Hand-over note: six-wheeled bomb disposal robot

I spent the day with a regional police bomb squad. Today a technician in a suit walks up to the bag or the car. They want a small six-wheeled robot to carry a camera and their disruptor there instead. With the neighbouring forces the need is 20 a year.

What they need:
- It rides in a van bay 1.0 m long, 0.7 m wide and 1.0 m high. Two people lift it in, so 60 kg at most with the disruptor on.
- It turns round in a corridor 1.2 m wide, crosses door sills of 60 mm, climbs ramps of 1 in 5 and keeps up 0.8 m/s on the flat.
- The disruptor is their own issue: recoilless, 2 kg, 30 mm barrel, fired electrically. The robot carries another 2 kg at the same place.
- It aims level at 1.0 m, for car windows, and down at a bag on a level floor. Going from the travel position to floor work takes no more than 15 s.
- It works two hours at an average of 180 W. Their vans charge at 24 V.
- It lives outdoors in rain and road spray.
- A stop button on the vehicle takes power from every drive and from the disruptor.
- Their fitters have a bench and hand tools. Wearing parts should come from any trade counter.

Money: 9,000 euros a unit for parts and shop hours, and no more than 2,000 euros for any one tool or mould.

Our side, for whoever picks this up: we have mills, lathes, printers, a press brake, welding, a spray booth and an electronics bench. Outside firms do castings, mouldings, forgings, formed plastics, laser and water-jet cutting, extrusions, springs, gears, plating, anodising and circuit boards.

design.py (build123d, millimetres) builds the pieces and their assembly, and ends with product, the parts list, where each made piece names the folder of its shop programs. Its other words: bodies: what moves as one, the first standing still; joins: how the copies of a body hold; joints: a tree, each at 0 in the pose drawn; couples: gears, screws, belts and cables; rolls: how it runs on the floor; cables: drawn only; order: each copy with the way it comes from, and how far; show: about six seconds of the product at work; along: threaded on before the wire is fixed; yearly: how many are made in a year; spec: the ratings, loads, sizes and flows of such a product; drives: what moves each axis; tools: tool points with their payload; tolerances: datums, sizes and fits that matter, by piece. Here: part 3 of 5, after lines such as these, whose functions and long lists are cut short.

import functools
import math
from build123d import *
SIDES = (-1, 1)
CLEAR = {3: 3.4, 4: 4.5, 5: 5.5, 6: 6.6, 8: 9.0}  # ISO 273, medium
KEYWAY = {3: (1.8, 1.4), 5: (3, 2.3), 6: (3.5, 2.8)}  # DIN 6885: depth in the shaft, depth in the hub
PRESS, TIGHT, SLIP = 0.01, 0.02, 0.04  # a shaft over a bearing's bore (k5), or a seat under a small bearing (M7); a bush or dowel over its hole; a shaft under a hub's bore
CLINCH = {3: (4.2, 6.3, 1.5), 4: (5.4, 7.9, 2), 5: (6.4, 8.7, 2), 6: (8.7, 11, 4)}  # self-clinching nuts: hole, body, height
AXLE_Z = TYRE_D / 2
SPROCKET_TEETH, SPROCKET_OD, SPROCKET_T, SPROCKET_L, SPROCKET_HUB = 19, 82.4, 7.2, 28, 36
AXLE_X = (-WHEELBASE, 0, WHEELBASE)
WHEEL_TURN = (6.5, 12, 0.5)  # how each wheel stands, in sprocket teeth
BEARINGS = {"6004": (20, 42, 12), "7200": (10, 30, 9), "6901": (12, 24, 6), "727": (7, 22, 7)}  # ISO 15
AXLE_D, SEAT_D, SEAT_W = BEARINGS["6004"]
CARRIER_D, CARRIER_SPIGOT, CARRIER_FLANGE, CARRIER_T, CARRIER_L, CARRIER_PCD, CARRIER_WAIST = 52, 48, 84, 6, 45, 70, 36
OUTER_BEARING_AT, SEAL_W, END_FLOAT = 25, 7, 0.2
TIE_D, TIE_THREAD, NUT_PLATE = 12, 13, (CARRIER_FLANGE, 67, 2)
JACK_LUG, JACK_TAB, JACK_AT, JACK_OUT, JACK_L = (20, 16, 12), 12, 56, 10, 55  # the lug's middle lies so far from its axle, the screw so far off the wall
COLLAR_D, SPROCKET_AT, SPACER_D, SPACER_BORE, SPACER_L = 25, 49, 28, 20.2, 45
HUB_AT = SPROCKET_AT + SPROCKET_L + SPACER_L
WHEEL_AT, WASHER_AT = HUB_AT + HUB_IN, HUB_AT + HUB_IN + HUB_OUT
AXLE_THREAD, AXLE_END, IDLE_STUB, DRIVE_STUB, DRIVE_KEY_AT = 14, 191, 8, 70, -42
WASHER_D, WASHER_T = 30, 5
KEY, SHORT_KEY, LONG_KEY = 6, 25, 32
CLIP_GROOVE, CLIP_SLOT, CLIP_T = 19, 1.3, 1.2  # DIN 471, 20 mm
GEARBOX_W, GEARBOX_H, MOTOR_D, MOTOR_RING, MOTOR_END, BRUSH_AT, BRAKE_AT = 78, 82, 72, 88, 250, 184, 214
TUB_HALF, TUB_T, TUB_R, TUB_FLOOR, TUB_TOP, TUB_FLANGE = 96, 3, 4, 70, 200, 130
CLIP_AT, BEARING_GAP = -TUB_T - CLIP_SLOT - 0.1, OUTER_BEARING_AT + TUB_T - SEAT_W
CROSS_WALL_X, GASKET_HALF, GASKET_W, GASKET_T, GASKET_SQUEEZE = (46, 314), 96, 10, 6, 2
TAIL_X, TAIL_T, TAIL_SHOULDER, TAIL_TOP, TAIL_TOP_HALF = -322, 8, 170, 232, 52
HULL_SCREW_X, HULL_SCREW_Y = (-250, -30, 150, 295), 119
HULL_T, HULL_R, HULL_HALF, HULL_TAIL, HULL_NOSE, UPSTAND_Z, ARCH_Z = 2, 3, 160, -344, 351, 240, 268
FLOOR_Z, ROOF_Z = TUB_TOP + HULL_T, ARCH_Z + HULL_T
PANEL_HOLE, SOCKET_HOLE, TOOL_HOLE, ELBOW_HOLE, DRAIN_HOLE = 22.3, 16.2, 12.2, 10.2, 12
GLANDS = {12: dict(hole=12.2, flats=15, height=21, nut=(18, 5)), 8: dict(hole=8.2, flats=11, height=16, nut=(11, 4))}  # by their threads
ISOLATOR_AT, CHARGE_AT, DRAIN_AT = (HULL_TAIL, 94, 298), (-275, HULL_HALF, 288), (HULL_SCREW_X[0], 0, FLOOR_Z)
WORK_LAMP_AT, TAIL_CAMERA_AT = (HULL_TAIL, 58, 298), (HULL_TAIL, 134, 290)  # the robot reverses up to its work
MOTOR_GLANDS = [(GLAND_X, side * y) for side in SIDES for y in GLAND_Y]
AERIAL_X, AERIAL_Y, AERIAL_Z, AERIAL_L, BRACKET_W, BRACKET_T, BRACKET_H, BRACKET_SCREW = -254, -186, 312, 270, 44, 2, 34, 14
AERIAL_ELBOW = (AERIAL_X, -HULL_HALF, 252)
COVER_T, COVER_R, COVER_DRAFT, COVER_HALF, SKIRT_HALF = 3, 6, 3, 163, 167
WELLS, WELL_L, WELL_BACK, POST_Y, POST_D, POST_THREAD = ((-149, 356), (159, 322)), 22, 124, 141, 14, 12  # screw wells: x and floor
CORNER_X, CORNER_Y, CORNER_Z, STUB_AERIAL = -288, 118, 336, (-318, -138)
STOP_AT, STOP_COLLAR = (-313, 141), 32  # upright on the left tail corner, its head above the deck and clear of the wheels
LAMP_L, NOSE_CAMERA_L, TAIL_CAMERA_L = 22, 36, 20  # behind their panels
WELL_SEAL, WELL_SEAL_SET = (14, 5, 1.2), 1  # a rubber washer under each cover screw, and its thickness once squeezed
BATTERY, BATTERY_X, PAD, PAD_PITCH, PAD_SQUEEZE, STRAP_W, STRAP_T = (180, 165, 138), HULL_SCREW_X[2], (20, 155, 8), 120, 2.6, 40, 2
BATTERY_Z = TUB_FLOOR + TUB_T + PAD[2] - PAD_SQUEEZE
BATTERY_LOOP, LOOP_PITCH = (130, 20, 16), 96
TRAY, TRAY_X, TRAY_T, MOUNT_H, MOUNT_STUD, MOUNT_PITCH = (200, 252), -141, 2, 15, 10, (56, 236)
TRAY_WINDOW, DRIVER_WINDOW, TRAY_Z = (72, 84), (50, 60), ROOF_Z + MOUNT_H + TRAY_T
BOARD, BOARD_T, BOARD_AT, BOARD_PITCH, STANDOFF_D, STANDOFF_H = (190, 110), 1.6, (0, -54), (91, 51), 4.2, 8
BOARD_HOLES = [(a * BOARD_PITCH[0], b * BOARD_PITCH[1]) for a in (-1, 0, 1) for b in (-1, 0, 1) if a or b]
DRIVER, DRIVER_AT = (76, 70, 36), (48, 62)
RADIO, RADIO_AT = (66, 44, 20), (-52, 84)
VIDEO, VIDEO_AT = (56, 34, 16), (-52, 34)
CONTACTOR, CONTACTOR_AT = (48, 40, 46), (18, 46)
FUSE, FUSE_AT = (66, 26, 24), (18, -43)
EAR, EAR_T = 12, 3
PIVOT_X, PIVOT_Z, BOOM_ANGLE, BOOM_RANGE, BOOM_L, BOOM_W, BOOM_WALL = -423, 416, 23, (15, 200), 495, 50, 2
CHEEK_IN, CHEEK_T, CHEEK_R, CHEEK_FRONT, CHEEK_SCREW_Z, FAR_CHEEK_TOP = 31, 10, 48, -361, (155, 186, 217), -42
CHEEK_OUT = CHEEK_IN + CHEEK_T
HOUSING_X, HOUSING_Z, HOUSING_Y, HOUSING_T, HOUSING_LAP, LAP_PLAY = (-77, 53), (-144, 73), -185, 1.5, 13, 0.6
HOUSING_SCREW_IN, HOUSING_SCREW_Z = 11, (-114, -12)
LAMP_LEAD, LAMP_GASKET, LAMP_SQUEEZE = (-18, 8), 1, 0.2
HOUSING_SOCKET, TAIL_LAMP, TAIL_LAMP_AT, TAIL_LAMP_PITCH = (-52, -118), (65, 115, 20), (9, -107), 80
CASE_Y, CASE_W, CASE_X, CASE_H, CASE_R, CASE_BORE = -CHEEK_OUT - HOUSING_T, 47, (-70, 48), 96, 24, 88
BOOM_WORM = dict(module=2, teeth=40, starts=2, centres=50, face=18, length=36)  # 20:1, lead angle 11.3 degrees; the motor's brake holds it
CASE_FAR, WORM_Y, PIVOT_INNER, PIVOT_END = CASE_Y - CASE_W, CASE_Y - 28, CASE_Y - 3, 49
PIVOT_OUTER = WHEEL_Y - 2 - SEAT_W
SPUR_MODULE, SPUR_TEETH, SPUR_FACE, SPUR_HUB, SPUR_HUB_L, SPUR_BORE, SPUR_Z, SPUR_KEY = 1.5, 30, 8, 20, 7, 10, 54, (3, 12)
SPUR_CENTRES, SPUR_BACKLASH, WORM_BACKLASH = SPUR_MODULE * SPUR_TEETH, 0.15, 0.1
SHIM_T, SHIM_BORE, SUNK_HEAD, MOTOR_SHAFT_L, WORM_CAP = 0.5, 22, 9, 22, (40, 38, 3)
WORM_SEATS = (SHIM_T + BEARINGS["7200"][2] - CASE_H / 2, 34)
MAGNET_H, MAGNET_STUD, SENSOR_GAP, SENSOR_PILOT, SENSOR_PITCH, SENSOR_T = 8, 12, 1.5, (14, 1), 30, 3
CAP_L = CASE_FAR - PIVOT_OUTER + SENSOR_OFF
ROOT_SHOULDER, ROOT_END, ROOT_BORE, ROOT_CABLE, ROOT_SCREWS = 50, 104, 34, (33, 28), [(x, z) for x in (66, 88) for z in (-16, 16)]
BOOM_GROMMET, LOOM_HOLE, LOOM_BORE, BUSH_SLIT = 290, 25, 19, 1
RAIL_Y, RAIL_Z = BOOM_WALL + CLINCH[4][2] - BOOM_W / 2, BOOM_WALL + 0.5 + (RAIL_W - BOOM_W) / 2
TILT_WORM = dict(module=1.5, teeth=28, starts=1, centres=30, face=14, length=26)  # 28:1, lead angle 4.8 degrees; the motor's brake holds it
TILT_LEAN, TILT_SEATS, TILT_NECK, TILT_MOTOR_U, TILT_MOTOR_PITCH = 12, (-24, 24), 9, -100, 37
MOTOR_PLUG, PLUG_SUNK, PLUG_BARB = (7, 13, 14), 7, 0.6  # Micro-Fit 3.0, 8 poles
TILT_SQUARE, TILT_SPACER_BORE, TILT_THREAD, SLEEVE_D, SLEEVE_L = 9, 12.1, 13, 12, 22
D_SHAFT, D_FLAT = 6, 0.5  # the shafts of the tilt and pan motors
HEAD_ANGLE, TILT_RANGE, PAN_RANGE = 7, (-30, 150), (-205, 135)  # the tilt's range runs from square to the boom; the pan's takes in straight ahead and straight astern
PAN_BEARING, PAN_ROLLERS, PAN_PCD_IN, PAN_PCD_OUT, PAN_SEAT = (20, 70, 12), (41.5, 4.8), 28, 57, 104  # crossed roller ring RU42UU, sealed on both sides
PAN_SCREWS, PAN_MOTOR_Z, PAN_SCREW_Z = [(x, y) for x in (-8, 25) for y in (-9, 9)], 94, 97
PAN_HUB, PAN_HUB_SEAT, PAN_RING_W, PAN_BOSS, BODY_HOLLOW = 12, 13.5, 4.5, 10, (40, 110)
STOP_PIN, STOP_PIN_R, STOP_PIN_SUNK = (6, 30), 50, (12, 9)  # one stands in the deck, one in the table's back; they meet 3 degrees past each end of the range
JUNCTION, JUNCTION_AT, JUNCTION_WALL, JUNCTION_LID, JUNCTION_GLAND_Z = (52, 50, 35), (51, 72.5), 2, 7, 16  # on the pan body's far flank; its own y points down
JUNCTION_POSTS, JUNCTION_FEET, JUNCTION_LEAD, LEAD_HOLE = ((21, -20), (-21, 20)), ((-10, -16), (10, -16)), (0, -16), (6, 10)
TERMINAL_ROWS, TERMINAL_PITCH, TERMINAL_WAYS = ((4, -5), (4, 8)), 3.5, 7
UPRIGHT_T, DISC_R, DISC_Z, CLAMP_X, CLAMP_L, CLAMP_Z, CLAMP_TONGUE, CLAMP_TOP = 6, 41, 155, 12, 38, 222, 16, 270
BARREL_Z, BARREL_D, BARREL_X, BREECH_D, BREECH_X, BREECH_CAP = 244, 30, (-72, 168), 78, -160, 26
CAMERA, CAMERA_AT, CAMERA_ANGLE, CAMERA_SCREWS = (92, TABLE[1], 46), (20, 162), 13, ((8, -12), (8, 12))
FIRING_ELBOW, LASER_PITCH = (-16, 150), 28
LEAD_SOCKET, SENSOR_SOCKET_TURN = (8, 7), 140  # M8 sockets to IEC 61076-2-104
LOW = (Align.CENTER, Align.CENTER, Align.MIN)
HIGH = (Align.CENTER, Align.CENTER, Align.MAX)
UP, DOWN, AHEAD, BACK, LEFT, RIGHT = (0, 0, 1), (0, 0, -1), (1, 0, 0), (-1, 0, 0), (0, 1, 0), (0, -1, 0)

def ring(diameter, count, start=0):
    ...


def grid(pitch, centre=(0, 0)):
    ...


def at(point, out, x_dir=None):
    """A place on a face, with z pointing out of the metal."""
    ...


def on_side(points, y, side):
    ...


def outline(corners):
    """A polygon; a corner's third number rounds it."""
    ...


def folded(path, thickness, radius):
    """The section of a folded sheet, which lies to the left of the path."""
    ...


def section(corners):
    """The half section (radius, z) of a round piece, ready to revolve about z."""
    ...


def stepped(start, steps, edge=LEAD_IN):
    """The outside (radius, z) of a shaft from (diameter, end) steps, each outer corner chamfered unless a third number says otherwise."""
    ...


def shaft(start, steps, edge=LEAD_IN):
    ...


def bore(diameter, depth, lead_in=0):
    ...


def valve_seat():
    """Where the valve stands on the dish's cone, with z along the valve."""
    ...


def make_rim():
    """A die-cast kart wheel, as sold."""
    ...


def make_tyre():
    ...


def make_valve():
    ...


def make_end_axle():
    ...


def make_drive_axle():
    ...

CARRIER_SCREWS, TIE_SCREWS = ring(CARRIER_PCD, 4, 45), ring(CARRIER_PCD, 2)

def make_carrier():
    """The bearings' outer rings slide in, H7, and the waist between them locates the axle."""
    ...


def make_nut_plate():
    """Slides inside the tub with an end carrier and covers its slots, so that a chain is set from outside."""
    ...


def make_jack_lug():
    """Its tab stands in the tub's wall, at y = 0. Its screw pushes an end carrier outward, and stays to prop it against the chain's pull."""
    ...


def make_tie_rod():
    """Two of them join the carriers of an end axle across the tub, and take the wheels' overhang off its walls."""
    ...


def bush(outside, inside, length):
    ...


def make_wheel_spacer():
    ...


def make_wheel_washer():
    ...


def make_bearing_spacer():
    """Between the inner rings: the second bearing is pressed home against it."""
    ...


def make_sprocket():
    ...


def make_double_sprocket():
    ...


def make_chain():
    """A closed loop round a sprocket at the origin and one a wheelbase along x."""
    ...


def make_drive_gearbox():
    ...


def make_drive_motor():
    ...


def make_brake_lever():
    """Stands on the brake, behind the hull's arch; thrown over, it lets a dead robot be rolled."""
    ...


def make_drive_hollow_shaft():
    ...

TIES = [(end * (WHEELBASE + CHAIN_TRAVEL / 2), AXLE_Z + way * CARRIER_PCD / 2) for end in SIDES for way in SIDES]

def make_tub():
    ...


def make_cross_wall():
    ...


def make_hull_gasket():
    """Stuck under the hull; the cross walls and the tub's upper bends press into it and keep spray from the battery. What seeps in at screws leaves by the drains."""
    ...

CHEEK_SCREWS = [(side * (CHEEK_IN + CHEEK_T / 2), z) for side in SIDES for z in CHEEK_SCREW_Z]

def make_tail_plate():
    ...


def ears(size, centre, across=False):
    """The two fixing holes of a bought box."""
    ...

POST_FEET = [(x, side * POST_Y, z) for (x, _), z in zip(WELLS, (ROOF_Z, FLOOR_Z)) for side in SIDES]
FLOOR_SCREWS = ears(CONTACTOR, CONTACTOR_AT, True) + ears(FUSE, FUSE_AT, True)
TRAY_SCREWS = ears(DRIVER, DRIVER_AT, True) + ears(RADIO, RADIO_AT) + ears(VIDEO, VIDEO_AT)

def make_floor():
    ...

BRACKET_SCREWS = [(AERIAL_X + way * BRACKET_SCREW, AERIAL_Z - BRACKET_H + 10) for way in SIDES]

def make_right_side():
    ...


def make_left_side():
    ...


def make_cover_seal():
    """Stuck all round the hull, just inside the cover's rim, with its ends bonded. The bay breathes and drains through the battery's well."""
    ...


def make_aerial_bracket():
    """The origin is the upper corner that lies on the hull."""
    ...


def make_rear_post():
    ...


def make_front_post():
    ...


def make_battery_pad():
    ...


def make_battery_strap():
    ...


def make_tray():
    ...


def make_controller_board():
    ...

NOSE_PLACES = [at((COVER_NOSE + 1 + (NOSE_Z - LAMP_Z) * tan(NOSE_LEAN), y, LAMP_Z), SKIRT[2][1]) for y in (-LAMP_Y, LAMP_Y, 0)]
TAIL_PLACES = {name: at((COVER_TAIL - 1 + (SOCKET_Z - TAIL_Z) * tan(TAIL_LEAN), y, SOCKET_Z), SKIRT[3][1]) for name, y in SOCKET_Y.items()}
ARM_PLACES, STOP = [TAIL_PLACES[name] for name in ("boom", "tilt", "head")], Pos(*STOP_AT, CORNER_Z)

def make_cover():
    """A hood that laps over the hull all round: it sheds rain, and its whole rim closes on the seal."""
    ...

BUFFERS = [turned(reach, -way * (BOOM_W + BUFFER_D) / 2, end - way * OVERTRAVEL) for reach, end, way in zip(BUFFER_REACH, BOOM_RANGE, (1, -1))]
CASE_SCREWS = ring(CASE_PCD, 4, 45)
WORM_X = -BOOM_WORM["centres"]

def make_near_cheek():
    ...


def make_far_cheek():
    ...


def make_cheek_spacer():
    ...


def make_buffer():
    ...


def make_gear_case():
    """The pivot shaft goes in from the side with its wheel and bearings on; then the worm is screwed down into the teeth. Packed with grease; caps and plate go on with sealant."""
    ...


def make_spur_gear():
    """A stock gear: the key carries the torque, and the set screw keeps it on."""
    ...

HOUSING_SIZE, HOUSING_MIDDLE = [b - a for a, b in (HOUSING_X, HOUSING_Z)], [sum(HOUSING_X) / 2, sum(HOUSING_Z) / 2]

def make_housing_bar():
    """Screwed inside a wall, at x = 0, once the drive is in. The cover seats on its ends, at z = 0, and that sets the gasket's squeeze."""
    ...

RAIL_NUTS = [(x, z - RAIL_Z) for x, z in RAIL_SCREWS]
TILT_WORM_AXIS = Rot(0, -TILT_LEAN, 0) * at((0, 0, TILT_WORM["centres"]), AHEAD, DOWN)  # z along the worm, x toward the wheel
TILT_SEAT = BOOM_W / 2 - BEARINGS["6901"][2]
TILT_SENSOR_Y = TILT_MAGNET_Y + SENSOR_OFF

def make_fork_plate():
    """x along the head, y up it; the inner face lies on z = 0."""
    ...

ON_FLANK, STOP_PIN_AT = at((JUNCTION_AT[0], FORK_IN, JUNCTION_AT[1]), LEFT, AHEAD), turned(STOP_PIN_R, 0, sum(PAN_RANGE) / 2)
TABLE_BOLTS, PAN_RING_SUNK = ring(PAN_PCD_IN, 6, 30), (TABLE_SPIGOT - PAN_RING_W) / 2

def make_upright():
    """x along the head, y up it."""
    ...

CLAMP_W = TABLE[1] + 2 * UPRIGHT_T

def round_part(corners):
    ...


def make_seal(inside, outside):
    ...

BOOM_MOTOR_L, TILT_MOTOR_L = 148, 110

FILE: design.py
def make_tilt_motor():
    with BuildPart() as motor:
        revolve(section(shaft(PLUG_SUNK + 1 - TILT_MOTOR_L, [(20, -96), (22, -80), (26, -36), (28, 0), (SLEEVE_D + 1.95, 1.5)], 0.4)), Axis.Z)  # encoder, brake, motor, gearbox, boss
        with Locations((0, 0, -TILT_MOTOR_L)):  # the socket, and the barb for the plug's latch
            Box(MOTOR_PLUG[0] + 2, MOTOR_PLUG[1] + 2, PLUG_SUNK + 1, align=LOW)
            Box(MOTOR_PLUG[0] + 0.1, MOTOR_PLUG[1] + 0.1, PLUG_SUNK, align=LOW, mode=Mode.SUBTRACT)
            with Locations((-MOTOR_PLUG[0] / 2 - 1, 0, 2)):
                Box(2 * PLUG_BARB, 3, 2)
        with BuildSketch():
            SlotCenterToCenter(TILT_MOTOR_PITCH, 7.5, rotation=90)
            with Locations(*ring(TILT_MOTOR_PITCH, 2, 90)):
                Circle(CLEAR[3] / 2, mode=Mode.SUBTRACT)
        extrude(amount=-3)
        Cylinder(D_SHAFT / 2 + 0.1, 12, mode=Mode.SUBTRACT)
    return motor.part


def make_motor_plug():
    """The socket's mouth lies on z = 0."""
    (height, width, length), back = MOTOR_PLUG, PLUG_SUNK - MOTOR_PLUG[2]
    latch = [(1, back), (1, back + 1.5), (-PLUG_BARB - 0.1, back + 1.5), (-PLUG_BARB - 0.1, 3.1), (0, 3.1), (-PLUG_BARB, 5), (-PLUG_BARB - 1, 5), (-PLUG_BARB - 1, back)]
    with BuildPart() as plug:
        with Locations((0, 0, back)):
            Box(height, width, length, align=LOW)
        extrude(Pos(-height / 2 - 1, 0, 0) * section(latch), 2, both=True)
    return plug.part


def make_pan_motor():
    with BuildPart() as motor:
        with BuildSketch():
            with Locations((8.5, 0)):
                RectangleRounded(46, 32, 3)
        extrude(amount=-25)
        with Locations(at((31.5, 0, -12.5), AHEAD)):
            Cylinder(12.2, 41, align=LOW)  # motor and encoder
        Cylinder((PAN_BOSS - PRESS) / 2, 0.8, align=LOW)
        with Locations(*PAN_SCREWS):
            bore(3, 6)
        Cylinder(D_SHAFT / 2 + 0.1, 12, mode=Mode.SUBTRACT)
    return motor.part


def make_pan_ring(outer):
    hole, outside, width = PAN_BEARING
    track, ridge, middle, edge = PAN_ROLLERS[0] / 2, 0.707 * PAN_ROLLERS[1], width / 2, width / 20
    if outer:
        corners = [(track + 0.25, 0), (outside / 2 - edge, 0), (outside / 2, edge), (outside / 2, width - edge), (outside / 2 - edge, width), (track + 0.25, width),
                   (track + 0.25, middle + ridge), (track + 0.25 + ridge, middle), (track + 0.25, middle - ridge)]
    else:
        corners = [(hole / 2, edge), (hole / 2 + edge, 0), (track - 0.25, 0), (track - 0.25, middle - ridge), (track, middle - ridge), (track + ridge, middle), (track, middle + ridge),
                   (track - 0.25, middle + ridge), (track - 0.25, width), (hole / 2 + edge, width), (hole / 2, width - edge)]
    with BuildPart() as part:
        revolve(section(corners), Axis.Z)
        with Locations(*[(x, y, width) for x, y in (ring(PAN_PCD_OUT, 6) if outer else TABLE_BOLTS)]):
            bore(CLEAR[3] if outer else 3, width)
            if outer:
                bore(6.5, 3.3)
    return part.part


SENSOR_SOCKET = Rot(0, 0, SENSOR_SOCKET_TURN) * at((11 + LEAD_SOCKET[1], 0, 7.5), AHEAD)
CAMERA_SOCKET = at((-LEAD_SOCKET[1], 10, 12), BACK)


def make_lead_plug():
    """The socket's mouth lies on z = 0."""
    size, sunk = LEAD_SOCKET[0], 1 - LEAD_SOCKET[1]
    return round_part([(0, 0), (size / 2, 0), (size / 2, sunk), *stepped(sunk, [(10, 4), (9, 14), (6, 20)]), (0, 20)])


def make_angle_sensor():
    with BuildPart() as sensor:
        with BuildSketch():
            SlotCenterToCenter(SENSOR_PITCH, 10)
            with Locations(*ring(SENSOR_PITCH, 2)):
                Circle(CLEAR[3] / 2, mode=Mode.SUBTRACT)
        extrude(amount=SENSOR_T)
        Cylinder(11, 12, align=LOW)
        Cylinder(SENSOR_PILOT[0] / 2 - 0.1, SENSOR_PILOT[1], align=HIGH)
        with Locations(SENSOR_SOCKET):
            Cylinder(LEAD_SOCKET[0] / 2, LEAD_SOCKET[1] + 2, align=HIGH)
    return sensor.part


def make_sensor_magnet():
    """The sensor's own holder: a non-magnetic screw whose head keeps the diametral magnet 5.5 mm off the steel shaft."""
    with BuildPart() as holder:
        extrude(hexagon(10), MAGNET_H - 2.5)
        Cylinder(4, MAGNET_H, align=LOW)  # round the magnet
        revolve(section(shaft(-MAGNET_STUD, [(5, 1)], 0.4)), Axis.Z)
    return holder.part


def make_box_unit(size, terminals=0, fins=0):
    """A cased module with a fixing ear at each end and a row of terminals on top."""
    length, width, height = size
    with BuildPart() as unit:
        Box(length, width, height, align=LOW)
        fillet(unit.edges().filter_by(Axis.Z), 2)
        Box(length + 2 * EAR, min(width - 6, 20), EAR_T, align=LOW)
        with Locations(*[(x, y, EAR_T) for x, y in ears(size, (0, 0))]):
            bore(CLEAR[4], EAR_T)
        if fins:
            with Locations((0, width / 2, height / 2), (0, -width / 2, height / 2)):
                with GridLocations(length / (fins + 1), 0, fins, 1):
                    Box(4, 20, height, mode=Mode.SUBTRACT)
        if terminals:
            with Locations(*[(x, 0, height) for x in terminal_row(size, terminals)]):
                Cylinder(3.5, 5, align=LOW)
    return unit.part


def terminal_row(size, count):
    return [(k - (count - 1) / 2) * size[0] / count for k in range(count)]


BATTERY_POLES = [(-BATTERY[0] / 2 + 20, side * 55) for side in SIDES]


def make_battery():
    with BuildPart() as battery:
        with BuildSketch():
            RectangleRounded(*BATTERY[:2], 6)
        extrude(amount=BATTERY[2])
        with Locations(*[(x, y, BATTERY[2]) for x, y in BATTERY_POLES]):
            Cylinder(7, 6, align=LOW)
        span, width, high = BATTERY_LOOP
        with BuildSketch(*[Plane.YZ.offset(way * LOOP_PITCH / 2) for way in SIDES]):  # its two lifting straps
            add(folded([(-span / 2, BATTERY[2] - 2), (high - span / 2, BATTERY[2] + high), (span / 2 - high, BATTERY[2] + high), (span / 2, BATTERY[2] - 2)], 1.5, 10))
        extrude(amount=width / 2, both=True)
    return battery.part


def make_rubber_mount():
    return round_part(shaft(-MOUNT_STUD, [(4, 0), (15, MOUNT_H, 0), (4, MOUNT_H + MOUNT_STUD)], 0.4))


def make_standoff():
    return bush(STANDOFF_D, 3, TRAY_T + STANDOFF_H)


def grommet(hole, inside):
    r, groove = inside / 2, hole / 2
    return round_part([(r, 2, 0.4), (groove + 2, 2, 0.8), (groove + 2, 0, 0.8), (groove, 0), (groove, -2), (groove + 1.2, -2), (groove, -4), (r, -4, 0.4)])


def make_drain_valve():
    # It lets water out and none in; its flat bill is drawn as a cone
    groove = DRAIN_HOLE / 2
    return round_part([(groove - 2, 1), (groove + 2, 1, 0.5), (groove + 2, 0), (groove, 0), (groove, -HULL_T), (groove + 1.2, -HULL_T), (groove - 1, -5), (1, -13), (0, -13), (0, -12), (groove - 2, -4.5)])


def make_gland(size, cable):
    """Drawn tight on the thickest cable that it takes here; the panel's outer face lies on z = 0."""
    flats, height = GLANDS[size]["flats"], GLANDS[size]["height"]
    with BuildPart() as gland:
        revolve(section([(cable / 2, -7), (size / 2, -7), (size / 2, 0), (0.45 * flats, 0), (0.45 * flats, height, 0.2 * flats), (cable / 2, height)]), Axis.Z)
        for start, end in ((0, 0.24), (0.3, 0.64)):  # body and dome nut
            extrude(Pos(0, 0, start * height) * hexagon(flats), (end - start) * height)
        Cylinder(cable / 2, height, align=LOW, mode=Mode.SUBTRACT)
    return gland.part


# The head's lead comes in from below; the camera's and the pan sensor's leave at the back
JUNCTION_GLANDS = [(12, at((0, JUNCTION[1] / 2, JUNCTION_GLAND_Z), LEFT, AHEAD)), (12, at((-JUNCTION[0] / 2, 4, JUNCTION_GLAND_Z), BACK, LEFT)), (8, at((-JUNCTION[0] / 2, -15, JUNCTION_GLAND_Z), BACK, LEFT))]


def junction_shell(low, high, floor):
    """The walls and corner posts between two heights, closed at the one that floor names."""
    with BuildPart() as shell:
        with BuildSketch(Plane.XY.offset(low)):
            RectangleRounded(*JUNCTION[:2], 3)
        extrude(amount=high - low)
        with BuildSketch(Plane.XY.offset(low + (JUNCTION_WALL if floor == low else -JUNCTION_WALL))):
            RectangleRounded(*[size - 2 * JUNCTION_WALL for size in JUNCTION[:2]], 1)
            with Locations(*JUNCTION_POSTS):
                Circle(4.5, mode=Mode.SUBTRACT)
        extrude(amount=high - low, mode=Mode.SUBTRACT)
    return shell.part


JUNCTION_SPLIT = JUNCTION[2] - JUNCTION_LID


def make_junction_box():
    """Bought with its holes; the terminals take their wires from above."""
    shell = junction_shell(0, JUNCTION_SPLIT, 0)
    with BuildPart() as box:
        add(shell)
        with Locations(*[(x, y, JUNCTION_SPLIT) for x, y in JUNCTION_POSTS]):
            bore(3, 10)
        with Locations(*[(x, y, JUNCTION_WALL + 10) for x, y in TERMINAL_ROWS]):
            Box(TERMINAL_WAYS * TERMINAL_PITCH + 1, 7.5, 10, align=HIGH)
            with GridLocations(TERMINAL_PITCH, 0, TERMINAL_WAYS, 1):
                bore(2.5, 3)
        for points, diameter in ((JUNCTION_FEET, CLEAR[4]), ([JUNCTION_LEAD], LEAD_HOLE[0])):
            with Locations(*[(x, y, JUNCTION_WALL) for x, y in points]):
                bore(diameter, JUNCTION_WALL)
        for size, place in JUNCTION_GLANDS:
            with Locations(place):
                bore(GLANDS[size]["hole"], JUNCTION_WALL)
    return box.part


def make_junction_lid():
    # The cord seal in its rim isn't drawn
    shell = junction_shell(JUNCTION_SPLIT, JUNCTION[2], JUNCTION[2])
    with BuildPart() as lid:
        add(shell)
        with Locations(*[(x, y, JUNCTION[2]) for x, y in JUNCTION_POSTS]):
            bore(CLEAR[3], JUNCTION_LID)
    return lid.part


def cable_bush(hole, inside, length):
    return round_part([(inside / 2, 1.5, 0.5), (hole / 2 + 1.4, 1.5), (hole / 2 + 1.4, 0), (hole / 2 + TIGHT, 0), (hole / 2 + TIGHT, -length), (inside / 2, -length, 0.5)])


def make_root_bush():
    """Slit: it is opened over the leads and pressed home once their plugs are through the root block."""
    whole = cable_bush(ROOT_CABLE[1], ROOT_CABLE[1] - 3, 8)
    with BuildPart() as slit:
        add(whole)
        Box(ROOT_CABLE[1], BUSH_SLIT, ROOT_CABLE[1], align=(Align.MIN, Align.CENTER, Align.CENTER), mode=Mode.SUBTRACT)
    return slit.part


def make_cable_tie():
    """Through the rail's hole, over its edge and round the four leads; x runs along the rail."""
    with BuildPart() as tie:
        with BuildSketch(Plane.YZ):
            with Locations((6.5, -6.25)):
                RectangleRounded(14, 14.5, 2)
                RectangleRounded(12, 12.5, 1, mode=Mode.SUBTRACT)
        extrude(amount=1.25, both=True)
        with Locations((0, 15, -9)):
            Box(4.5, 4, 4.5)  # its head
    return tie.part


# Panel parts: the panel's outer face lies on z = 0. The sealing rings under their collars aren't drawn
def make_socket():
    return round_part(shaft(-12, [(11, -8), (16, 0), (19, 2.5), (16, 11)], 0.3))


def make_plug():
    return round_part([(0, 11), (8, 11), (8, 4), *stepped(4, [(19, 15), (15, 27), (11, 33)]), (0, 33)])


def make_tool_socket():
    return round_part(shaft(-12, [(9, -8), (12, 0), (15, 2.5), (12, 11)], 0.3))


def make_tool_plug():
    return round_part([(0, 11), (6, 11), (6, 4), *stepped(4, [(15, 15), (13, 27), (9, 33)]), (0, 33)])


def make_dust_cap():
    return round_part([(0, 11), (8, 11), (8, 4), *stepped(4, [(19, 14)]), (0, 14)])


def make_panel_nut(thread, flats, height):
    with BuildPart() as nut:
        extrude(hexagon(flats), height)
        Cylinder(thread / 2, height, align=LOW, mode=Mode.SUBTRACT)
    return nut.part


def make_nose_unit(length):
    return round_part([*shaft(-length, [(22, 0), (28, 6)], 1)[:-1], (11, 6), (11, 3), (0, 3)])


def make_nose_lens():
    return round_part([(0, 3), (11, 3), (11, 6), (6, 8, 12), (0, 8)])


def make_stop_body():
    return round_part([*shaft(-13, [(22, 0), (29.5, STOP_COLLAR)], 1)])


def make_stop_head():
    return round_part([(0, 0), (9, 0), (9, 7), (20, 7, 1.5), (20, 23, 9), (0, 23)])


def make_stop_contacts():
    with BuildPart() as contacts:
        with Locations((0, 0, -COVER_T)):
            Box(29, 29, 16, align=HIGH)
            Box(20, 29, 40, align=HIGH)
            bore(22, 11)
    return contacts.part


def make_isolator():
    with BuildPart() as isolator:
        revolve(section(shaft(-HULL_T, [(22, 9), (14, 12)])), Axis.Z)
        with Locations((0, 0, -HULL_T)):
            Box(34, 34, 36, align=HIGH)
        with Locations((0, 0, 12)):
            Box(18, 6, 14, align=LOW)  # key
    return isolator.part


def elbow(size):
    """A right-angle bulkhead connector; its cable leaves along +x."""
    with BuildPart() as part:
        revolve(section(shaft(-13, [(size, 0), (size + 5, 3), (size + 2, 18)])), Axis.Z)
        with Locations(at((0, 0, 11), AHEAD)):
            Cylinder(5, 18, align=LOW)
    return part.part


def make_aerial():
    return round_part(shaft(-12, [(10, 0), (24, 8), (14, 22), (18, 30), (7, 72), (3, AERIAL_L - 6), (5, AERIAL_L)], 1))


def make_stub_aerial():
    return round_part(shaft(-12, [(10, 0), (15, 5), (9, 22), (14, 42)], 1.5))


LAMP_SEATS = [at((0, way * TAIL_LAMP_PITCH / 2, LAMP_SQUEEZE - LAMP_GASKET), DOWN) for way in SIDES]


def make_tail_lamp():
    with BuildPart() as lamp:
        with BuildSketch():
            RectangleRounded(*TAIL_LAMP[:2], 5)
        extrude(amount=6)
        with BuildSketch(Plane.XY.offset(6)):
            RectangleRounded(TAIL_LAMP[0] - 3, TAIL_LAMP[1] - 3, 8)
        extrude(amount=TAIL_LAMP[2] - 6, taper=12)
        fillet(lamp.edges().group_by(Axis.Z)[-1], 3)
        with Locations(*LAMP_SEATS):
            Cylinder(5, LAMP_GASKET, align=HIGH)  # the inserts stand proud, and set the gasket's squeeze
            bore(4, 8)
    return lamp.part


def make_lamp_gasket():
    with BuildPart() as gasket:
        with BuildSketch():
            RectangleRounded(*TAIL_LAMP[:2], 5)
            RectangleRounded(TAIL_LAMP[0] - 16, TAIL_LAMP[1] - 16, 3, mode=Mode.SUBTRACT)
        extrude(amount=-LAMP_GASKET)
    return gasket.part

def make_camera():
    length, width, height = CAMERA
    with BuildPart() as camera:
        with BuildSketch(Plane.YZ):
            RectangleRounded(width, height, 6)
        extrude(amount=length)
        extrude(Plane.XZ * outline([(length - 22, -height / 2), (length, -height / 2), (length, height / 2 - 8), (length - 16, 2)]), width, both=True, mode=Mode.SUBTRACT)  # leaves the sun shade
        with Locations(at((length - 22, 0, -4), AHEAD)):
            Cylinder(16.2, 30, align=LOW, mode=Mode.SUBTRACT)
        for side in SIDES:
            with Locations(*on_side(CAMERA_SCREWS, side * width / 2, side)):
                bore(4, 9)
        with Locations(CAMERA_SOCKET):
            Cylinder(LEAD_SOCKET[0] / 2, LEAD_SOCKET[1], align=HIGH)
    return camera.part


def make_camera_lens():
    with BuildPart() as lens:
        revolve(section([(0, 0), (16, 0), (16, 14), (12, 14), (12, 11), (0, 12)]), Axis.Z)
        with Locations(*[(x, y, 14) for x, y in ring(28, 12)]):
            bore(3, 0.5)  # the ring of white LEDs that lights the target
    return lens.part


# The disruptor is a bought tool: only its outside is drawn, along z
def make_barrel():
    return round_part([*shaft(BARREL_X[0], [(BARREL_D, 60), (BARREL_D - 5, BARREL_X[1] - 14), (BARREL_D - 2, BARREL_X[1])], 1)[:-1], (10, BARREL_X[1]), (10, BARREL_X[1] - 8), (0, BARREL_X[1] - 8)])


def make_breech():
    return round_part([(0, BREECH_X), (BREECH_D / 2, BREECH_X, 2), (BREECH_D / 2, BARREL_X[0], 6), (0, BARREL_X[0])])


def make_breech_cap():
    return round_part([*shaft(BREECH_X - BREECH_CAP - 8, [(14, BREECH_X - BREECH_CAP)])[:-1], (BREECH_D / 2 - 8, BREECH_X - BREECH_CAP, 6), (BREECH_D / 2 - 3, BREECH_X), (0, BREECH_X)])


LASER_Z = 28


def make_laser():
    with BuildPart() as laser:
        Box(14, LASER_PITCH + 8, 3, align=LOW)
        Box(22, 14, LASER_Z, align=LOW)
        with Locations(at((-4, 0, LASER_Z), AHEAD)):
            Cylinder(9, 44)
        with Locations(*[(x, y, 3) for x, y in ring(LASER_PITCH, 2, 90)]):
            bore(CLEAR[3], 3)
        with Locations((0, 0, LASER_Z + 12)):
            bore(9, 5)
    return laser.part


def make_laser_button():
    return round_part([(0, 0), (4.5, 0), (4.5, 8, 1.5), (0, 8)])


# ---------------------------------------------------------------- standard parts

def hexagon(flats):
    with BuildSketch() as sketch:
        RegularPolygon(flats / 2, 6, major_radius=False)
    return sketch.sketch


@functools.cache
def cap_screw(size, length):
    head, key = {3: (5.5, 2.5), 4: (7, 3), 5: (8.5, 4), 6: (10, 5)}[size]
    with BuildPart() as screw:
        revolve(section(shaft(-length, [(size, 0), (head, size, 0.2)], 0.4)), Axis.Z)
        extrude(Pos(0, 0, size) * hexagon(key), -0.55 * size, mode=Mode.SUBTRACT)
    return screw.part


@functools.cache
def button_screw(size, length):
    head, key = {3: (5.7, 2), 4: (7.6, 2.5), 5: (9.5, 3)}[size]
    high = 0.55 * size
    with BuildPart() as screw:
        revolve(section([*shaft(-length, [(size, 0, 0.4)])[:3], (size / 2, 0), (head / 2, 0), (head / 2, 0.15 * high), (0.4 * head, 0.6 * high), (0.2 * head + 0.1, high), (0, high)]), Axis.Z)
        extrude(Pos(0, 0, high) * hexagon(key), -0.6 * high, mode=Mode.SUBTRACT)
    return screw.part


@functools.cache
def sunk_screw(length):
    with BuildPart() as screw:
        revolve(section([*shaft(-length, [(4, 0, 0.4)])[:3], (2, 2.02 - SUNK_HEAD / 2), (SUNK_HEAD / 2 - 0.02, 0), (0, 0)]), Axis.Z)
        extrude(hexagon(2.5), -1.8, mode=Mode.SUBTRACT)
    return screw.part


@functools.cache
def hex_screw(length, flange=False):
    """M6, to ISO 4017, or with a flange to DIN 6921."""
    with BuildPart() as screw:
        revolve(section([*shaft(-length, [(6, 0, 0.4)])[:3], (3, 0), *[(7.1, 0), (7.1, 1.1), (4.9, 2.2)] * flange, (0, 2.2)]), Axis.Z)
        extrude(hexagon(10), 6.6 if flange else 4)
    return screw.part


def set_screw(size, length):
    with BuildPart() as screw:
        revolve(section(shaft(-length, [(size, 0)], 0.4)), Axis.Z)
        extrude(hexagon(size / 2), -size / 2, mode=Mode.SUBTRACT)
    return screw.part


def dowel():
    return round_part(shaft(0, [STOP_PIN]))


def lock_nut(size, flats, metal, height):
    with BuildPart() as nut:
        extrude(hexagon(flats), metal)
        Cylinder(0.46 * flats, height, align=LOW)
        Cylinder(size / 2, height, align=LOW, mode=Mode.SUBTRACT)
    return nut.part


def clinch_nut(size):
    shank, body, height = CLINCH[size]
    return round_part([(size / 2, -0.9), (shank / 2, -0.9), (shank / 2, 0), (body / 2, 0), (body / 2, height), (size / 2, height)])


def bearing_rings(name):
    hole, outside, width = BEARINGS[name]
    race, ball = hole + 0.32 * (outside - hole), (outside - hole) / 10
    inner, outer = [[(r, 0), (r, width / 2 - ball), (r + ball, width / 2), (r, width / 2 + ball), (r, width)] for r in (race / 2, race / 2 + 0.05)]
    return round_part([(hole / 2, width), (hole / 2, 0), *inner]), round_part([(outside / 2, width), (outside / 2, 0), *outer])


def parallel_key(width, length):
    with BuildPart() as key:
        with BuildSketch():
            SlotOverall(length, width)
        extrude(amount=width)
        chamfer(key.edges().filter_by(Plane.XY), width / 20)
    return key.part


def circlip():
    with BuildPart() as clip:
        with BuildSketch():
            with Locations((0, 0.5)):
                Circle(CLIP_GROOVE / 2 + 2.1)
            with Locations((-3.8, -11), (3.8, -11)):
                Rectangle(4, 4)
            Circle(CLIP_GROOVE / 2, mode=Mode.SUBTRACT)
            Rectangle(3.6, CLIP_GROOVE, align=(Align.CENTER, Align.MAX), mode=Mode.SUBTRACT)
        extrude(amount=CLIP_T)
    return clip.part


# ---------------------------------------------------------------- places

STATIONS = [(side, k) for side in SIDES for k in range(len(AXLE_X))]  # right rear to left front
MIDDLES = [station for station in STATIONS if station[1] == 1]
ENDS = [station for station in STATIONS if station[1] != 1]
RUNS = [(side, way) for side in SIDES for way in SIDES]  # chains: right rear to left front


def on_wall(side, k, out=0):
    """A place on an axle, so far outside the tub's wall."""
    return at((AXLE_X[k], side * (TUB_HALF + out), AXLE_Z), (0, side, 0), UP)


def on_axle(side, k, out=0):
    return on_wall(side, k, out) * Rot(0, 0, WHEEL_TURN[k] * 360 / SPROCKET_TEETH)


def on_jack(side, k, back):
    """A place on a jack screw, so far from its axle toward the middle one, which z points to; y points away from the wall."""
    inward = 1 - k
    return at((AXLE_X[k] + inward * back, side * (TUB_HALF + JACK_OUT), AXLE_Z), (inward, 0, 0), (0, 0, -side * inward))


def in_keyway(place, diameter, width):
    return place * at((diameter / 2 - KEYWAY[width][0], 0, 0), AHEAD, UP)


def chain_place(side, way):
    out = SPROCKET_AT + (SPROCKET_T / 2 if way < 0 else SPROCKET_L - SPROCKET_T / 2)
    return at((0, side * (TUB_HALF + out), AXLE_Z), (0, -way, 0), (way, 0, 0))


def spread(place, points, z=0):
    return [place * Pos(x, y, z) for x, y in points]


def flanks(place, points, half):
    """Screw seats on both side faces, the right ones first."""
    return [place * seat for side in SIDES for seat in on_side(points, side * half, side)]


def behind(place, thickness):
    return place * Pos(0, 0, -thickness) * Rot(180, 0, 0)


GEARMOTORS = [at((0, side * (TUB_HALF - TUB_T), AXLE_Z), (0, side, 0), BACK) for side in SIDES]
MOTOR_Y, NUT_PLATES = TUB_HALF - TUB_T - GEARBOX_W / 2, [on_wall(*station, -TUB_T) for station in ENDS]
HULL_SCREWS = [Pos(x, side * HULL_SCREW_Y, FLOOR_Z) for x in HULL_SCREW_X if x != BATTERY_X for side in SIDES]
WELL_SEATS = [Pos(x, side * POST_Y, z) for x, z in WELLS for side in SIDES]
ON_TRAY, ON_FLOOR, ACROSS = Pos(TRAY_X, 0, TRAY_Z), Pos(0, 0, FLOOR_Z), Rot(0, 0, 90)
ON_BOARD = ON_TRAY * Pos(*BOARD_AT, STANDOFF_H)
ISOLATOR, CHARGE, WORK_LAMP, TAIL_CAMERA = at(ISOLATOR_AT, BACK, UP), at(CHARGE_AT, LEFT), at(WORK_LAMP_AT, BACK, UP), at(TAIL_CAMERA_AT, BACK, LEFT)
AERIAL, HULL_ELBOW, STUB = Pos(AERIAL_X, AERIAL_Y, AERIAL_Z), at(AERIAL_ELBOW, RIGHT, UP), Pos(*STUB_AERIAL, CORNER_Z)

PIVOT = Pos(PIVOT_X, 0, PIVOT_Z)
BOOM = PIVOT * Rot(0, -BOOM_ANGLE, 0)
PIVOT_SHAFT = BOOM * at((0, 0, 0), LEFT, BACK)
BOOM_RATIO = BOOM_WORM["teeth"] // BOOM_WORM["starts"]
WORM_TURN = BOOM_ANGLE * BOOM_RATIO
WORM = PIVOT * Pos(WORM_X, WORM_Y, 0) * Rot(0, 0, WORM_TURN)
MOTOR = PIVOT * Pos(WORM_X, WORM_Y - SPUR_CENTRES, CASE_H / 2)
MOTOR_SHAFT = MOTOR * Rot(0, 0, 180 + 180 / SPUR_TEETH - WORM_TURN)
SPUR_GEARS = [WORM * Pos(0, 0, SPUR_Z), MOTOR_SHAFT * Pos(0, 0, SPUR_Z - CASE_H / 2)]
CAP, UNDER_WORM = PIVOT * at((0, CASE_FAR, 0), RIGHT, AHEAD), PIVOT * at((WORM_X, WORM_Y, -CASE_H / 2), DOWN, AHEAD)
HOUSING_PLUG = PIVOT * at((HOUSING_SOCKET[0], -CHEEK_OUT, HOUSING_SOCKET[1]), LEFT)
LAMP = PIVOT * Pos(*TAIL_LAMP_AT, HOUSING_Z[1] + LAMP_GASKET - LAMP_SQUEEZE)
HOUSING_COVER = PIVOT * at((HOUSING_MIDDLE[0], HOUSING_Y, HOUSING_MIDDLE[1]), RIGHT, AHEAD)
HOUSING_BARS = [PIVOT * at((x - end * HOUSING_T, HOUSING_Y + HOUSING_T, sum(HOUSING_SCREW_Z) / 2), RIGHT, (-end, 0, 0)) for x, end in zip(HOUSING_X, SIDES)]
RAIL = BOOM * at((0, RAIL_Y, RAIL_Z), RIGHT, AHEAD)

TIP = BOOM * Pos(BOOM_L, 0, 0)
HEAD = Pos(TIP.position) * Rot(0, -HEAD_ANGLE, 0)
TILT_POSE = BOOM_ANGLE - HEAD_ANGLE
TILT_SHAFT = HEAD * at((0, 0, 0), LEFT, UP)
TILT_LINE = TIP * TILT_WORM_AXIS
TILT_SPIN = TILT_LINE * Rot(0, 0, -(TILT_POSE + TILT_LEAN) * TILT_WORM["teeth"])
TILT_MOTOR = TILT_LINE * Pos(0, 0, TILT_MOTOR_U)
TILT_BEARINGS = [TILT_SHAFT * Pos(0, 0, z) for z in (-BOOM_W / 2, TILT_SEAT)]
TILT_WORM_BEARINGS = [TILT_LINE * Pos(0, 0, u) for u in (TILT_SEATS[0] - BEARINGS["727"][2], TILT_SEATS[1])]
WORM_BEARINGS = [WORM * Pos(0, 0, z) for z in (WORM_SEATS[0] - BEARINGS["7200"][2], WORM_SEATS[1])]
PIVOT_BEARINGS = [PIVOT_SHAFT * Pos(0, 0, y) for y in (PIVOT_INNER - SEAT_W, PIVOT_OUTER)]
ANGLE_SENSORS = [CAP * Pos(0, 0, CAP_L) * Rot(0, 0, 180), TIP * at((0, TILT_SENSOR_Y, 0), LEFT, AHEAD)]
JUNCTION_BOX = HEAD * ON_FLANK
HEAD_GLAND, CAMERA_GLAND, SENSOR_GLAND = [JUNCTION_BOX * place for _, place in JUNCTION_GLANDS]
CLAMP, BARREL, LASER = HEAD * Pos(CLAMP_X, 0, BARREL_Z), HEAD * at((0, 0, BARREL_Z), AHEAD), HEAD * Pos(CLAMP_X, 0, CLAMP_TOP)
HEAD_CAMERA = HEAD * Pos(CAMERA_AT[0], 0, CAMERA_AT[1]) * Rot(0, -CAMERA_ANGLE, 0)
LEAD_PLUGS = [*[place * SENSOR_SOCKET for place in ANGLE_SENSORS], HEAD_CAMERA * CAMERA_SOCKET]
HEAD_ELBOW = HEAD * at((FIRING_ELBOW[0], -CLAMP_W / 2, FIRING_ELBOW[1]), RIGHT, (-1, 0, -0.5))
SOCKETS, TOOL_SOCKET = [*ARM_PLACES, HOUSING_PLUG], TAIL_PLACES["tool"]
SHEET_NUTS = {"Hull floor": [behind(seat, HULL_T) for seat in spread(ON_FLOOR, FLOOR_SCREWS) + spread(Location(), grid(MOUNT_PITCH, (TRAY_X, 0)), ROOF_Z)],
              "Right hull side": on_side(BRACKET_SCREWS, HULL_T - HULL_HALF, 1), "Electronics tray": [behind(seat, TRAY_T) for seat in spread(ON_TRAY, TRAY_SCREWS)],
              "Loom rail": spread(RAIL, RAIL_NUTS)}

if __name__ == "__main__":
    rim, tyre, valve, carrier, spacer, chain = make_rim(), make_tyre(), make_valve(), make_carrier(), make_wheel_spacer(), make_chain()
    end_axle, drive_axle, single, double = make_end_axle(), make_drive_axle(), make_sprocket(), make_double_sprocket()
    gearbox, motor, hollow = make_drive_gearbox(), make_drive_motor(), make_drive_hollow_shaft()
    inner, outer = [{name: bearing_rings(name)[k] for name in BEARINGS} for k in range(2)]
    short_key, long_key, clip, axle_seal = parallel_key(KEY, SHORT_KEY), parallel_key(KEY, LONG_KEY), circlip(), make_seal(COLLAR_D, SEAT_D)
    nut_14, clinch_4, clinch_6, washer_5, washer_14 = lock_nut(14, 21, 12.8, 17), clinch_nut(4), clinch_nut(6), bush(15, 5.3, 1), make_wheel_washer()
    nut_10, nut_12, nut_16, nut_22 = make_panel_nut(10, 14, 3), make_panel_nut(12, 15, 3), make_panel_nut(16, 19, 3), make_panel_nut(22, 27, 4)
    cross_wall, rear_post, front_post, gear, fork, upright = make_cross_wall(), make_rear_post(), make_front_post(), make_spur_gear(), make_fork_plate(), make_upright()
    mount, standoff, socket, plug, sensor, magnet = make_rubber_mount(), make_standoff(), make_socket(), make_plug(), make_angle_sensor(), make_sensor_magnet()
    gland, gland_nut, jack_lug, housing_bar, lead_plug = make_gland(12, 5.5), make_panel_nut(12, *GLANDS[12]["nut"]), make_jack_lug(), make_housing_bar(), make_lead_plug()

    assembly = Compound(children=[
        Location() * make_tub(),  # Tub-1
        *[Pos(x, 0, 0) * cross_wall for x in CROSS_WALL_X],  # Cross wall
        Pos(TAIL_X, 0, 0) * make_tail_plate(),  # Tail plate-1
        *[on_jack(*station, JACK_AT) * at((0, -JACK_OUT, 0), BACK, UP) * jack_lug for station in ENDS],  # Jack lug
        *[on_jack(*station, CARRIER_D / 2 + JACK_L) * hex_screw(JACK_L) for station in ENDS],  # Jack screw
        *[on_jack(*station, JACK_AT + JACK_LUG[0] / 2) * make_panel_nut(6, 10, 5.2) for station in ENDS],  # Jack nut
        *[place * make_nut_plate() for place in NUT_PLATES],  # Nut plate
        *[behind(seat, NUT_PLATE[2]) * clinch_6 for place in NUT_PLATES for seat in spread(place, CARRIER_SCREWS)],  # Clinch nut
        *[at((x, side * HULL_SCREW_Y, TUB_TOP - TUB_T), DOWN) * clinch_nut(5) for x in HULL_SCREW_X for side in SIDES],  # Flange nut
        *[seat * make_tie_rod() for seat in on_side(TIES, TUB_T + NUT_PLATE[2] - TUB_HALF, 1)],  # Tie rod
        *[place * gearbox for place in GEARMOTORS],  # Wheel gearbox
        *[place * motor for place in GEARMOTORS],  # Wheel motor
        *[Pos(-BRAKE_AT, side * MOTOR_Y, AXLE_Z + MOTOR_D / 2 - 3) * make_brake_lever() for side in SIDES],  # Brake release lever
        *[on_axle(*station, -TUB_T) * hollow for station in MIDDLES],  # Wheel gearbox shaft
        *[on_wall(*station) * carrier for station in STATIONS],  # Bearing carrier
        *[on_wall(*station, out) * outer["6004"] for station in STATIONS for out in (-TUB_T, OUTER_BEARING_AT)],  # Axle bearing outer ring
        *[on_wall(*station, out) * inner["6004"] for station in STATIONS for out in (-TUB_T, OUTER_BEARING_AT)],  # Axle bearing inner ring
        *[on_wall(*station, SEAT_W - TUB_T) * make_bearing_spacer() for station in STATIONS],  # Bearing spacer
        *[behind(on_wall(*station, CARRIER_L), 0) * axle_seal for station in STATIONS],  # Axle seal
        *[on_axle(*station) * end_axle for station in ENDS],  # End axle
        *[on_axle(*station) * drive_axle for station in MIDDLES],  # Drive axle
        *[on_axle(*station, CLIP_AT) * clip for station in STATIONS],  # Axle circlip
        *[seat * hex_screw(20, True) for station in STATIONS for seat in spread(on_wall(*station), CARRIER_SCREWS, CARRIER_T)],  # Carrier screw
        *[seat * hex_screw(20, True) for seat in flanks(Location(), TIES, TUB_HALF + CARRIER_T)],  # Tie screw
        *[in_keyway(on_axle(*station, DRIVE_KEY_AT), AXLE_D, KEY) * long_key for station in MIDDLES],  # Gearbox key
        *[in_keyway(on_axle(*station, SPROCKET_AT + SPROCKET_L / 2), AXLE_D, KEY) * short_key for station in STATIONS],  # Sprocket key
        *[in_keyway(on_axle(*station, (HUB_AT + WASHER_AT) / 2), AXLE_D, KEY) * long_key for station in STATIONS],  # Wheel key
        *[(behind(on_axle(side, k, SPROCKET_AT + SPROCKET_L), 0) if k else on_axle(side, k, SPROCKET_AT)) * single for side, k in ENDS],  # Sprocket
        *[on_axle(*station, SPROCKET_AT) * double for station in MIDDLES],  # Double sprocket
        *[chain_place(*run) * chain for run in RUNS],  # Chain
        *[on_axle(*station, SPROCKET_AT + SPROCKET_L) * spacer for station in STATIONS],  # Wheel spacer
        *[on_axle(*station, WHEEL_AT) * rim for station in STATIONS],  # Rim
        *[on_axle(*station, WHEEL_AT) * tyre for station in STATIONS],  # Tyre
        *[on_axle(*station, WHEEL_AT) * valve_seat() * valve for station in STATIONS],  # Tyre valve
        *[on_axle(*station, WASHER_AT) * washer_14 for station in STATIONS],  # Wheel washer
        *[on_axle(*station, WASHER_AT + WASHER_T) * nut_14 for station in STATIONS],  # Wheel nut

        Location() * make_floor(),  # Hull floor-1
        Pos((sum(CROSS_WALL_X) + HULL_T) / 2, 0, TUB_TOP) * make_hull_gasket(),  # Hull gasket-1
        Location() * make_right_side(),  # Right hull side-1
        Location() * make_left_side(),  # Left hull side-1
        Location() * make_cover_seal(),  # Cover seal-1
        *[seat * clinch_4 for seats in SHEET_NUTS.values() for seat in seats],  # Sheet nut
        *[seat * button_screw(5, 8) for seat in HULL_SCREWS],  # Hull screw
        *[Pos(foot) * rear_post for foot in POST_FEET[:2]],  # Rear post
        *[Pos(foot) * front_post for foot in POST_FEET[2:]],  # Front post
        *[behind(Pos(foot), HULL_T) * button_screw(5, 12) for foot in POST_FEET],  # Post screw
        *[seat * gland for seat in spread(ON_FLOOR, MOTOR_GLANDS) + [HEAD_GLAND, CAMERA_GLAND]],  # Cable gland
        *[behind(seat, wall) * gland_nut for seats, wall in ((spread(ON_FLOOR, MOTOR_GLANDS), HULL_T), ([HEAD_GLAND, CAMERA_GLAND], JUNCTION_WALL)) for seat in seats],  # Gland nut
        Pos(DRAIN_AT) * make_drain_valve(),  # Drain valve-1
        *[Pos(BATTERY_X + way * PAD_PITCH / 2, 0, TUB_FLOOR + TUB_T) * make_battery_pad() for way in SIDES],  # Battery pad
        Pos(BATTERY_X, 0, BATTERY_Z) * make_battery(),  # Battery-1
        Pos(BATTERY_X, 0, FLOOR_Z) * make_battery_strap(),  # Battery strap-1
        *[Pos(BATTERY_X, side * HULL_SCREW_Y, FLOOR_Z + STRAP_T) * button_screw(5, 10) for side in SIDES],  # Strap screw
        ON_FLOOR * Pos(*CONTACTOR_AT) * ACROSS * make_box_unit(CONTACTOR, 2),  # Contactor-1
        ON_FLOOR * Pos(*FUSE_AT) * ACROSS * make_box_unit(FUSE, 5),  # Fuse block-1
        *[seat * button_screw(4, 8) for seat in spread(ON_FLOOR, FLOOR_SCREWS, EAR_T) + spread(ON_TRAY, TRAY_SCREWS, EAR_T)],  # Unit screw
        *[seat * mount for seat in spread(ON_TRAY, grid(MOUNT_PITCH), -TRAY_T - MOUNT_H)],  # Rubber mount
        ON_TRAY * make_tray(),  # Electronics tray-1
        *[seat * lock_nut(4, 7, 3.2, 5) for seat in spread(ON_TRAY, grid(MOUNT_PITCH))],  # Tray nut
        *[seat * standoff for seat in spread(ON_BOARD, BOARD_HOLES, -STANDOFF_H - TRAY_T)],  # Standoff
        ON_BOARD * make_controller_board(),  # Controller board-1
        *[seat * button_screw(3, 8) for seat in spread(ON_BOARD, BOARD_HOLES, BOARD_T)],  # Board screw
        ON_TRAY * Pos(*DRIVER_AT) * ACROSS * make_box_unit(DRIVER, 6, 7),  # Wheel motor driver-1
        ON_TRAY * Pos(*RADIO_AT) * make_box_unit(RADIO, 2),  # Command radio-1
        ON_TRAY * Pos(*VIDEO_AT) * make_box_unit(VIDEO, 2),  # Video transmitter-1
        ISOLATOR * make_isolator(),  # Battery isolator switch-1
        CHARGE * socket,  # Charge socket-1
        CHARGE * make_dust_cap(),  # Charge socket cap-1
        WORK_LAMP * make_nose_unit(LAMP_L),  # Work lamp-1
        WORK_LAMP * make_nose_lens(),  # Work lamp lens-1
        TAIL_CAMERA * make_nose_unit(TAIL_CAMERA_L),  # Reversing camera-1
        TAIL_CAMERA * make_nose_lens(),  # Reversing camera lens-1
        Pos(AERIAL_X, -HULL_HALF, AERIAL_Z) * make_aerial_bracket(),  # Aerial bracket-1
        *[seat * button_screw(4, 8) for seat in on_side(BRACKET_SCREWS, -HULL_HALF - BRACKET_T, -1)],  # Bracket screw
        AERIAL * make_aerial(),  # Whip aerial-1
        HULL_ELBOW * elbow(10),  # Elbow connector-1

        Location() * make_cover(),  # Cover-1
        *[seat * bush(*WELL_SEAL) for seat in WELL_SEATS],  # Sealing washer
        *[seat * Pos(0, 0, WELL_SEAL_SET) * washer_5 for seat in WELL_SEATS],  # Cover washer
        *[seat * Pos(0, 0, WELL_SEAL_SET + 1) * button_screw(5, 12) for seat in WELL_SEATS],  # Cover screw
        *[place * make_nose_unit(LAMP_L) for place in NOSE_PLACES[:2]],  # Headlamp
        *[place * make_nose_lens() for place in NOSE_PLACES[:2]],  # Headlamp lens
        NOSE_PLACES[2] * make_nose_unit(NOSE_CAMERA_L),  # Driving camera-1
        NOSE_PLACES[2] * make_nose_lens(),  # Driving camera lens-1
        STUB * make_stub_aerial(),  # Video aerial-1
        STOP * make_stop_body(),  # Emergency stop collar-1
        STOP * Pos(0, 0, STOP_COLLAR) * make_stop_head(),  # Emergency stop button-1
        STOP * make_stop_contacts(),  # Emergency stop contacts-1
        *[place * socket for place in (TAIL_PLACES["boom"], HOUSING_PLUG)],  # Boom socket
        *[place * plug for place in (TAIL_PLACES["boom"], HOUSING_PLUG)],  # Boom plug
        TAIL_PLACES["tilt"] * socket,  # Tilt socket-1
        TAIL_PLACES["tilt"] * plug,  # Tilt plug-1
        TAIL_PLACES["head"] * socket,  # Head socket-1
        TAIL_PLACES["head"] * plug,  # Head plug-1
        TOOL_SOCKET * make_tool_socket(),  # Tool socket-1
        TOOL_SOCKET * make_tool_plug(),  # Tool plug-1
        *[behind(place, wall) * nut_12 for place, wall in ((TOOL_SOCKET, COVER_T), (HEAD_ELBOW, UPRIGHT_T))],  # Tool nut
        *[behind(place, wall) * nut_10 for place, wall in ((AERIAL, BRACKET_T), (HULL_ELBOW, HULL_T), (STUB, COVER_T))],  # Aerial and elbow nut
        *[behind(place, wall) * nut_16 for place, wall in zip([*SOCKETS, CHARGE], (COVER_T, COVER_T, COVER_T, HOUSING_T, HULL_T))],  # Socket nut
        *[place * nut_22 for place in [*[behind(place, COVER_T) for place in NOSE_PLACES], ISOLATOR, behind(WORK_LAMP, HULL_T), behind(TAIL_CAMERA, HULL_T)]],  # Panel nut

        PIVOT * make_near_cheek(),  # Near cheek-1
        PIVOT * make_far_cheek(),  # Far cheek-1
        *[at((TAIL_X + TAIL_T, y, z), AHEAD) * cap_screw(6, 20) for y, z in CHEEK_SCREWS],  # Cheek screw
        *[PIVOT * seat * make_cheek_spacer() for seat in on_side(BUFFERS, -CHEEK_IN, 1)],  # Cheek spacer
        *[PIVOT * seat * make_buffer() for seat in on_side(BUFFERS, -CHEEK_IN, 1)],  # Boom buffer
        *[PIVOT * seat * cap_screw(6, 80) for seat in on_side(BUFFERS, CHEEK_OUT, 1)],  # Spacer screw
        PIVOT * make_gear_case(),  # Gear case-1
        *[PIVOT * seat * cap_screw(6, 16) for seat in on_side(CASE_SCREWS, -CHEEK_IN - 6.5, 1)],  # Case screw
        *[place * outer["6004"] for place in PIVOT_BEARINGS],  # Pivot bearing outer ring
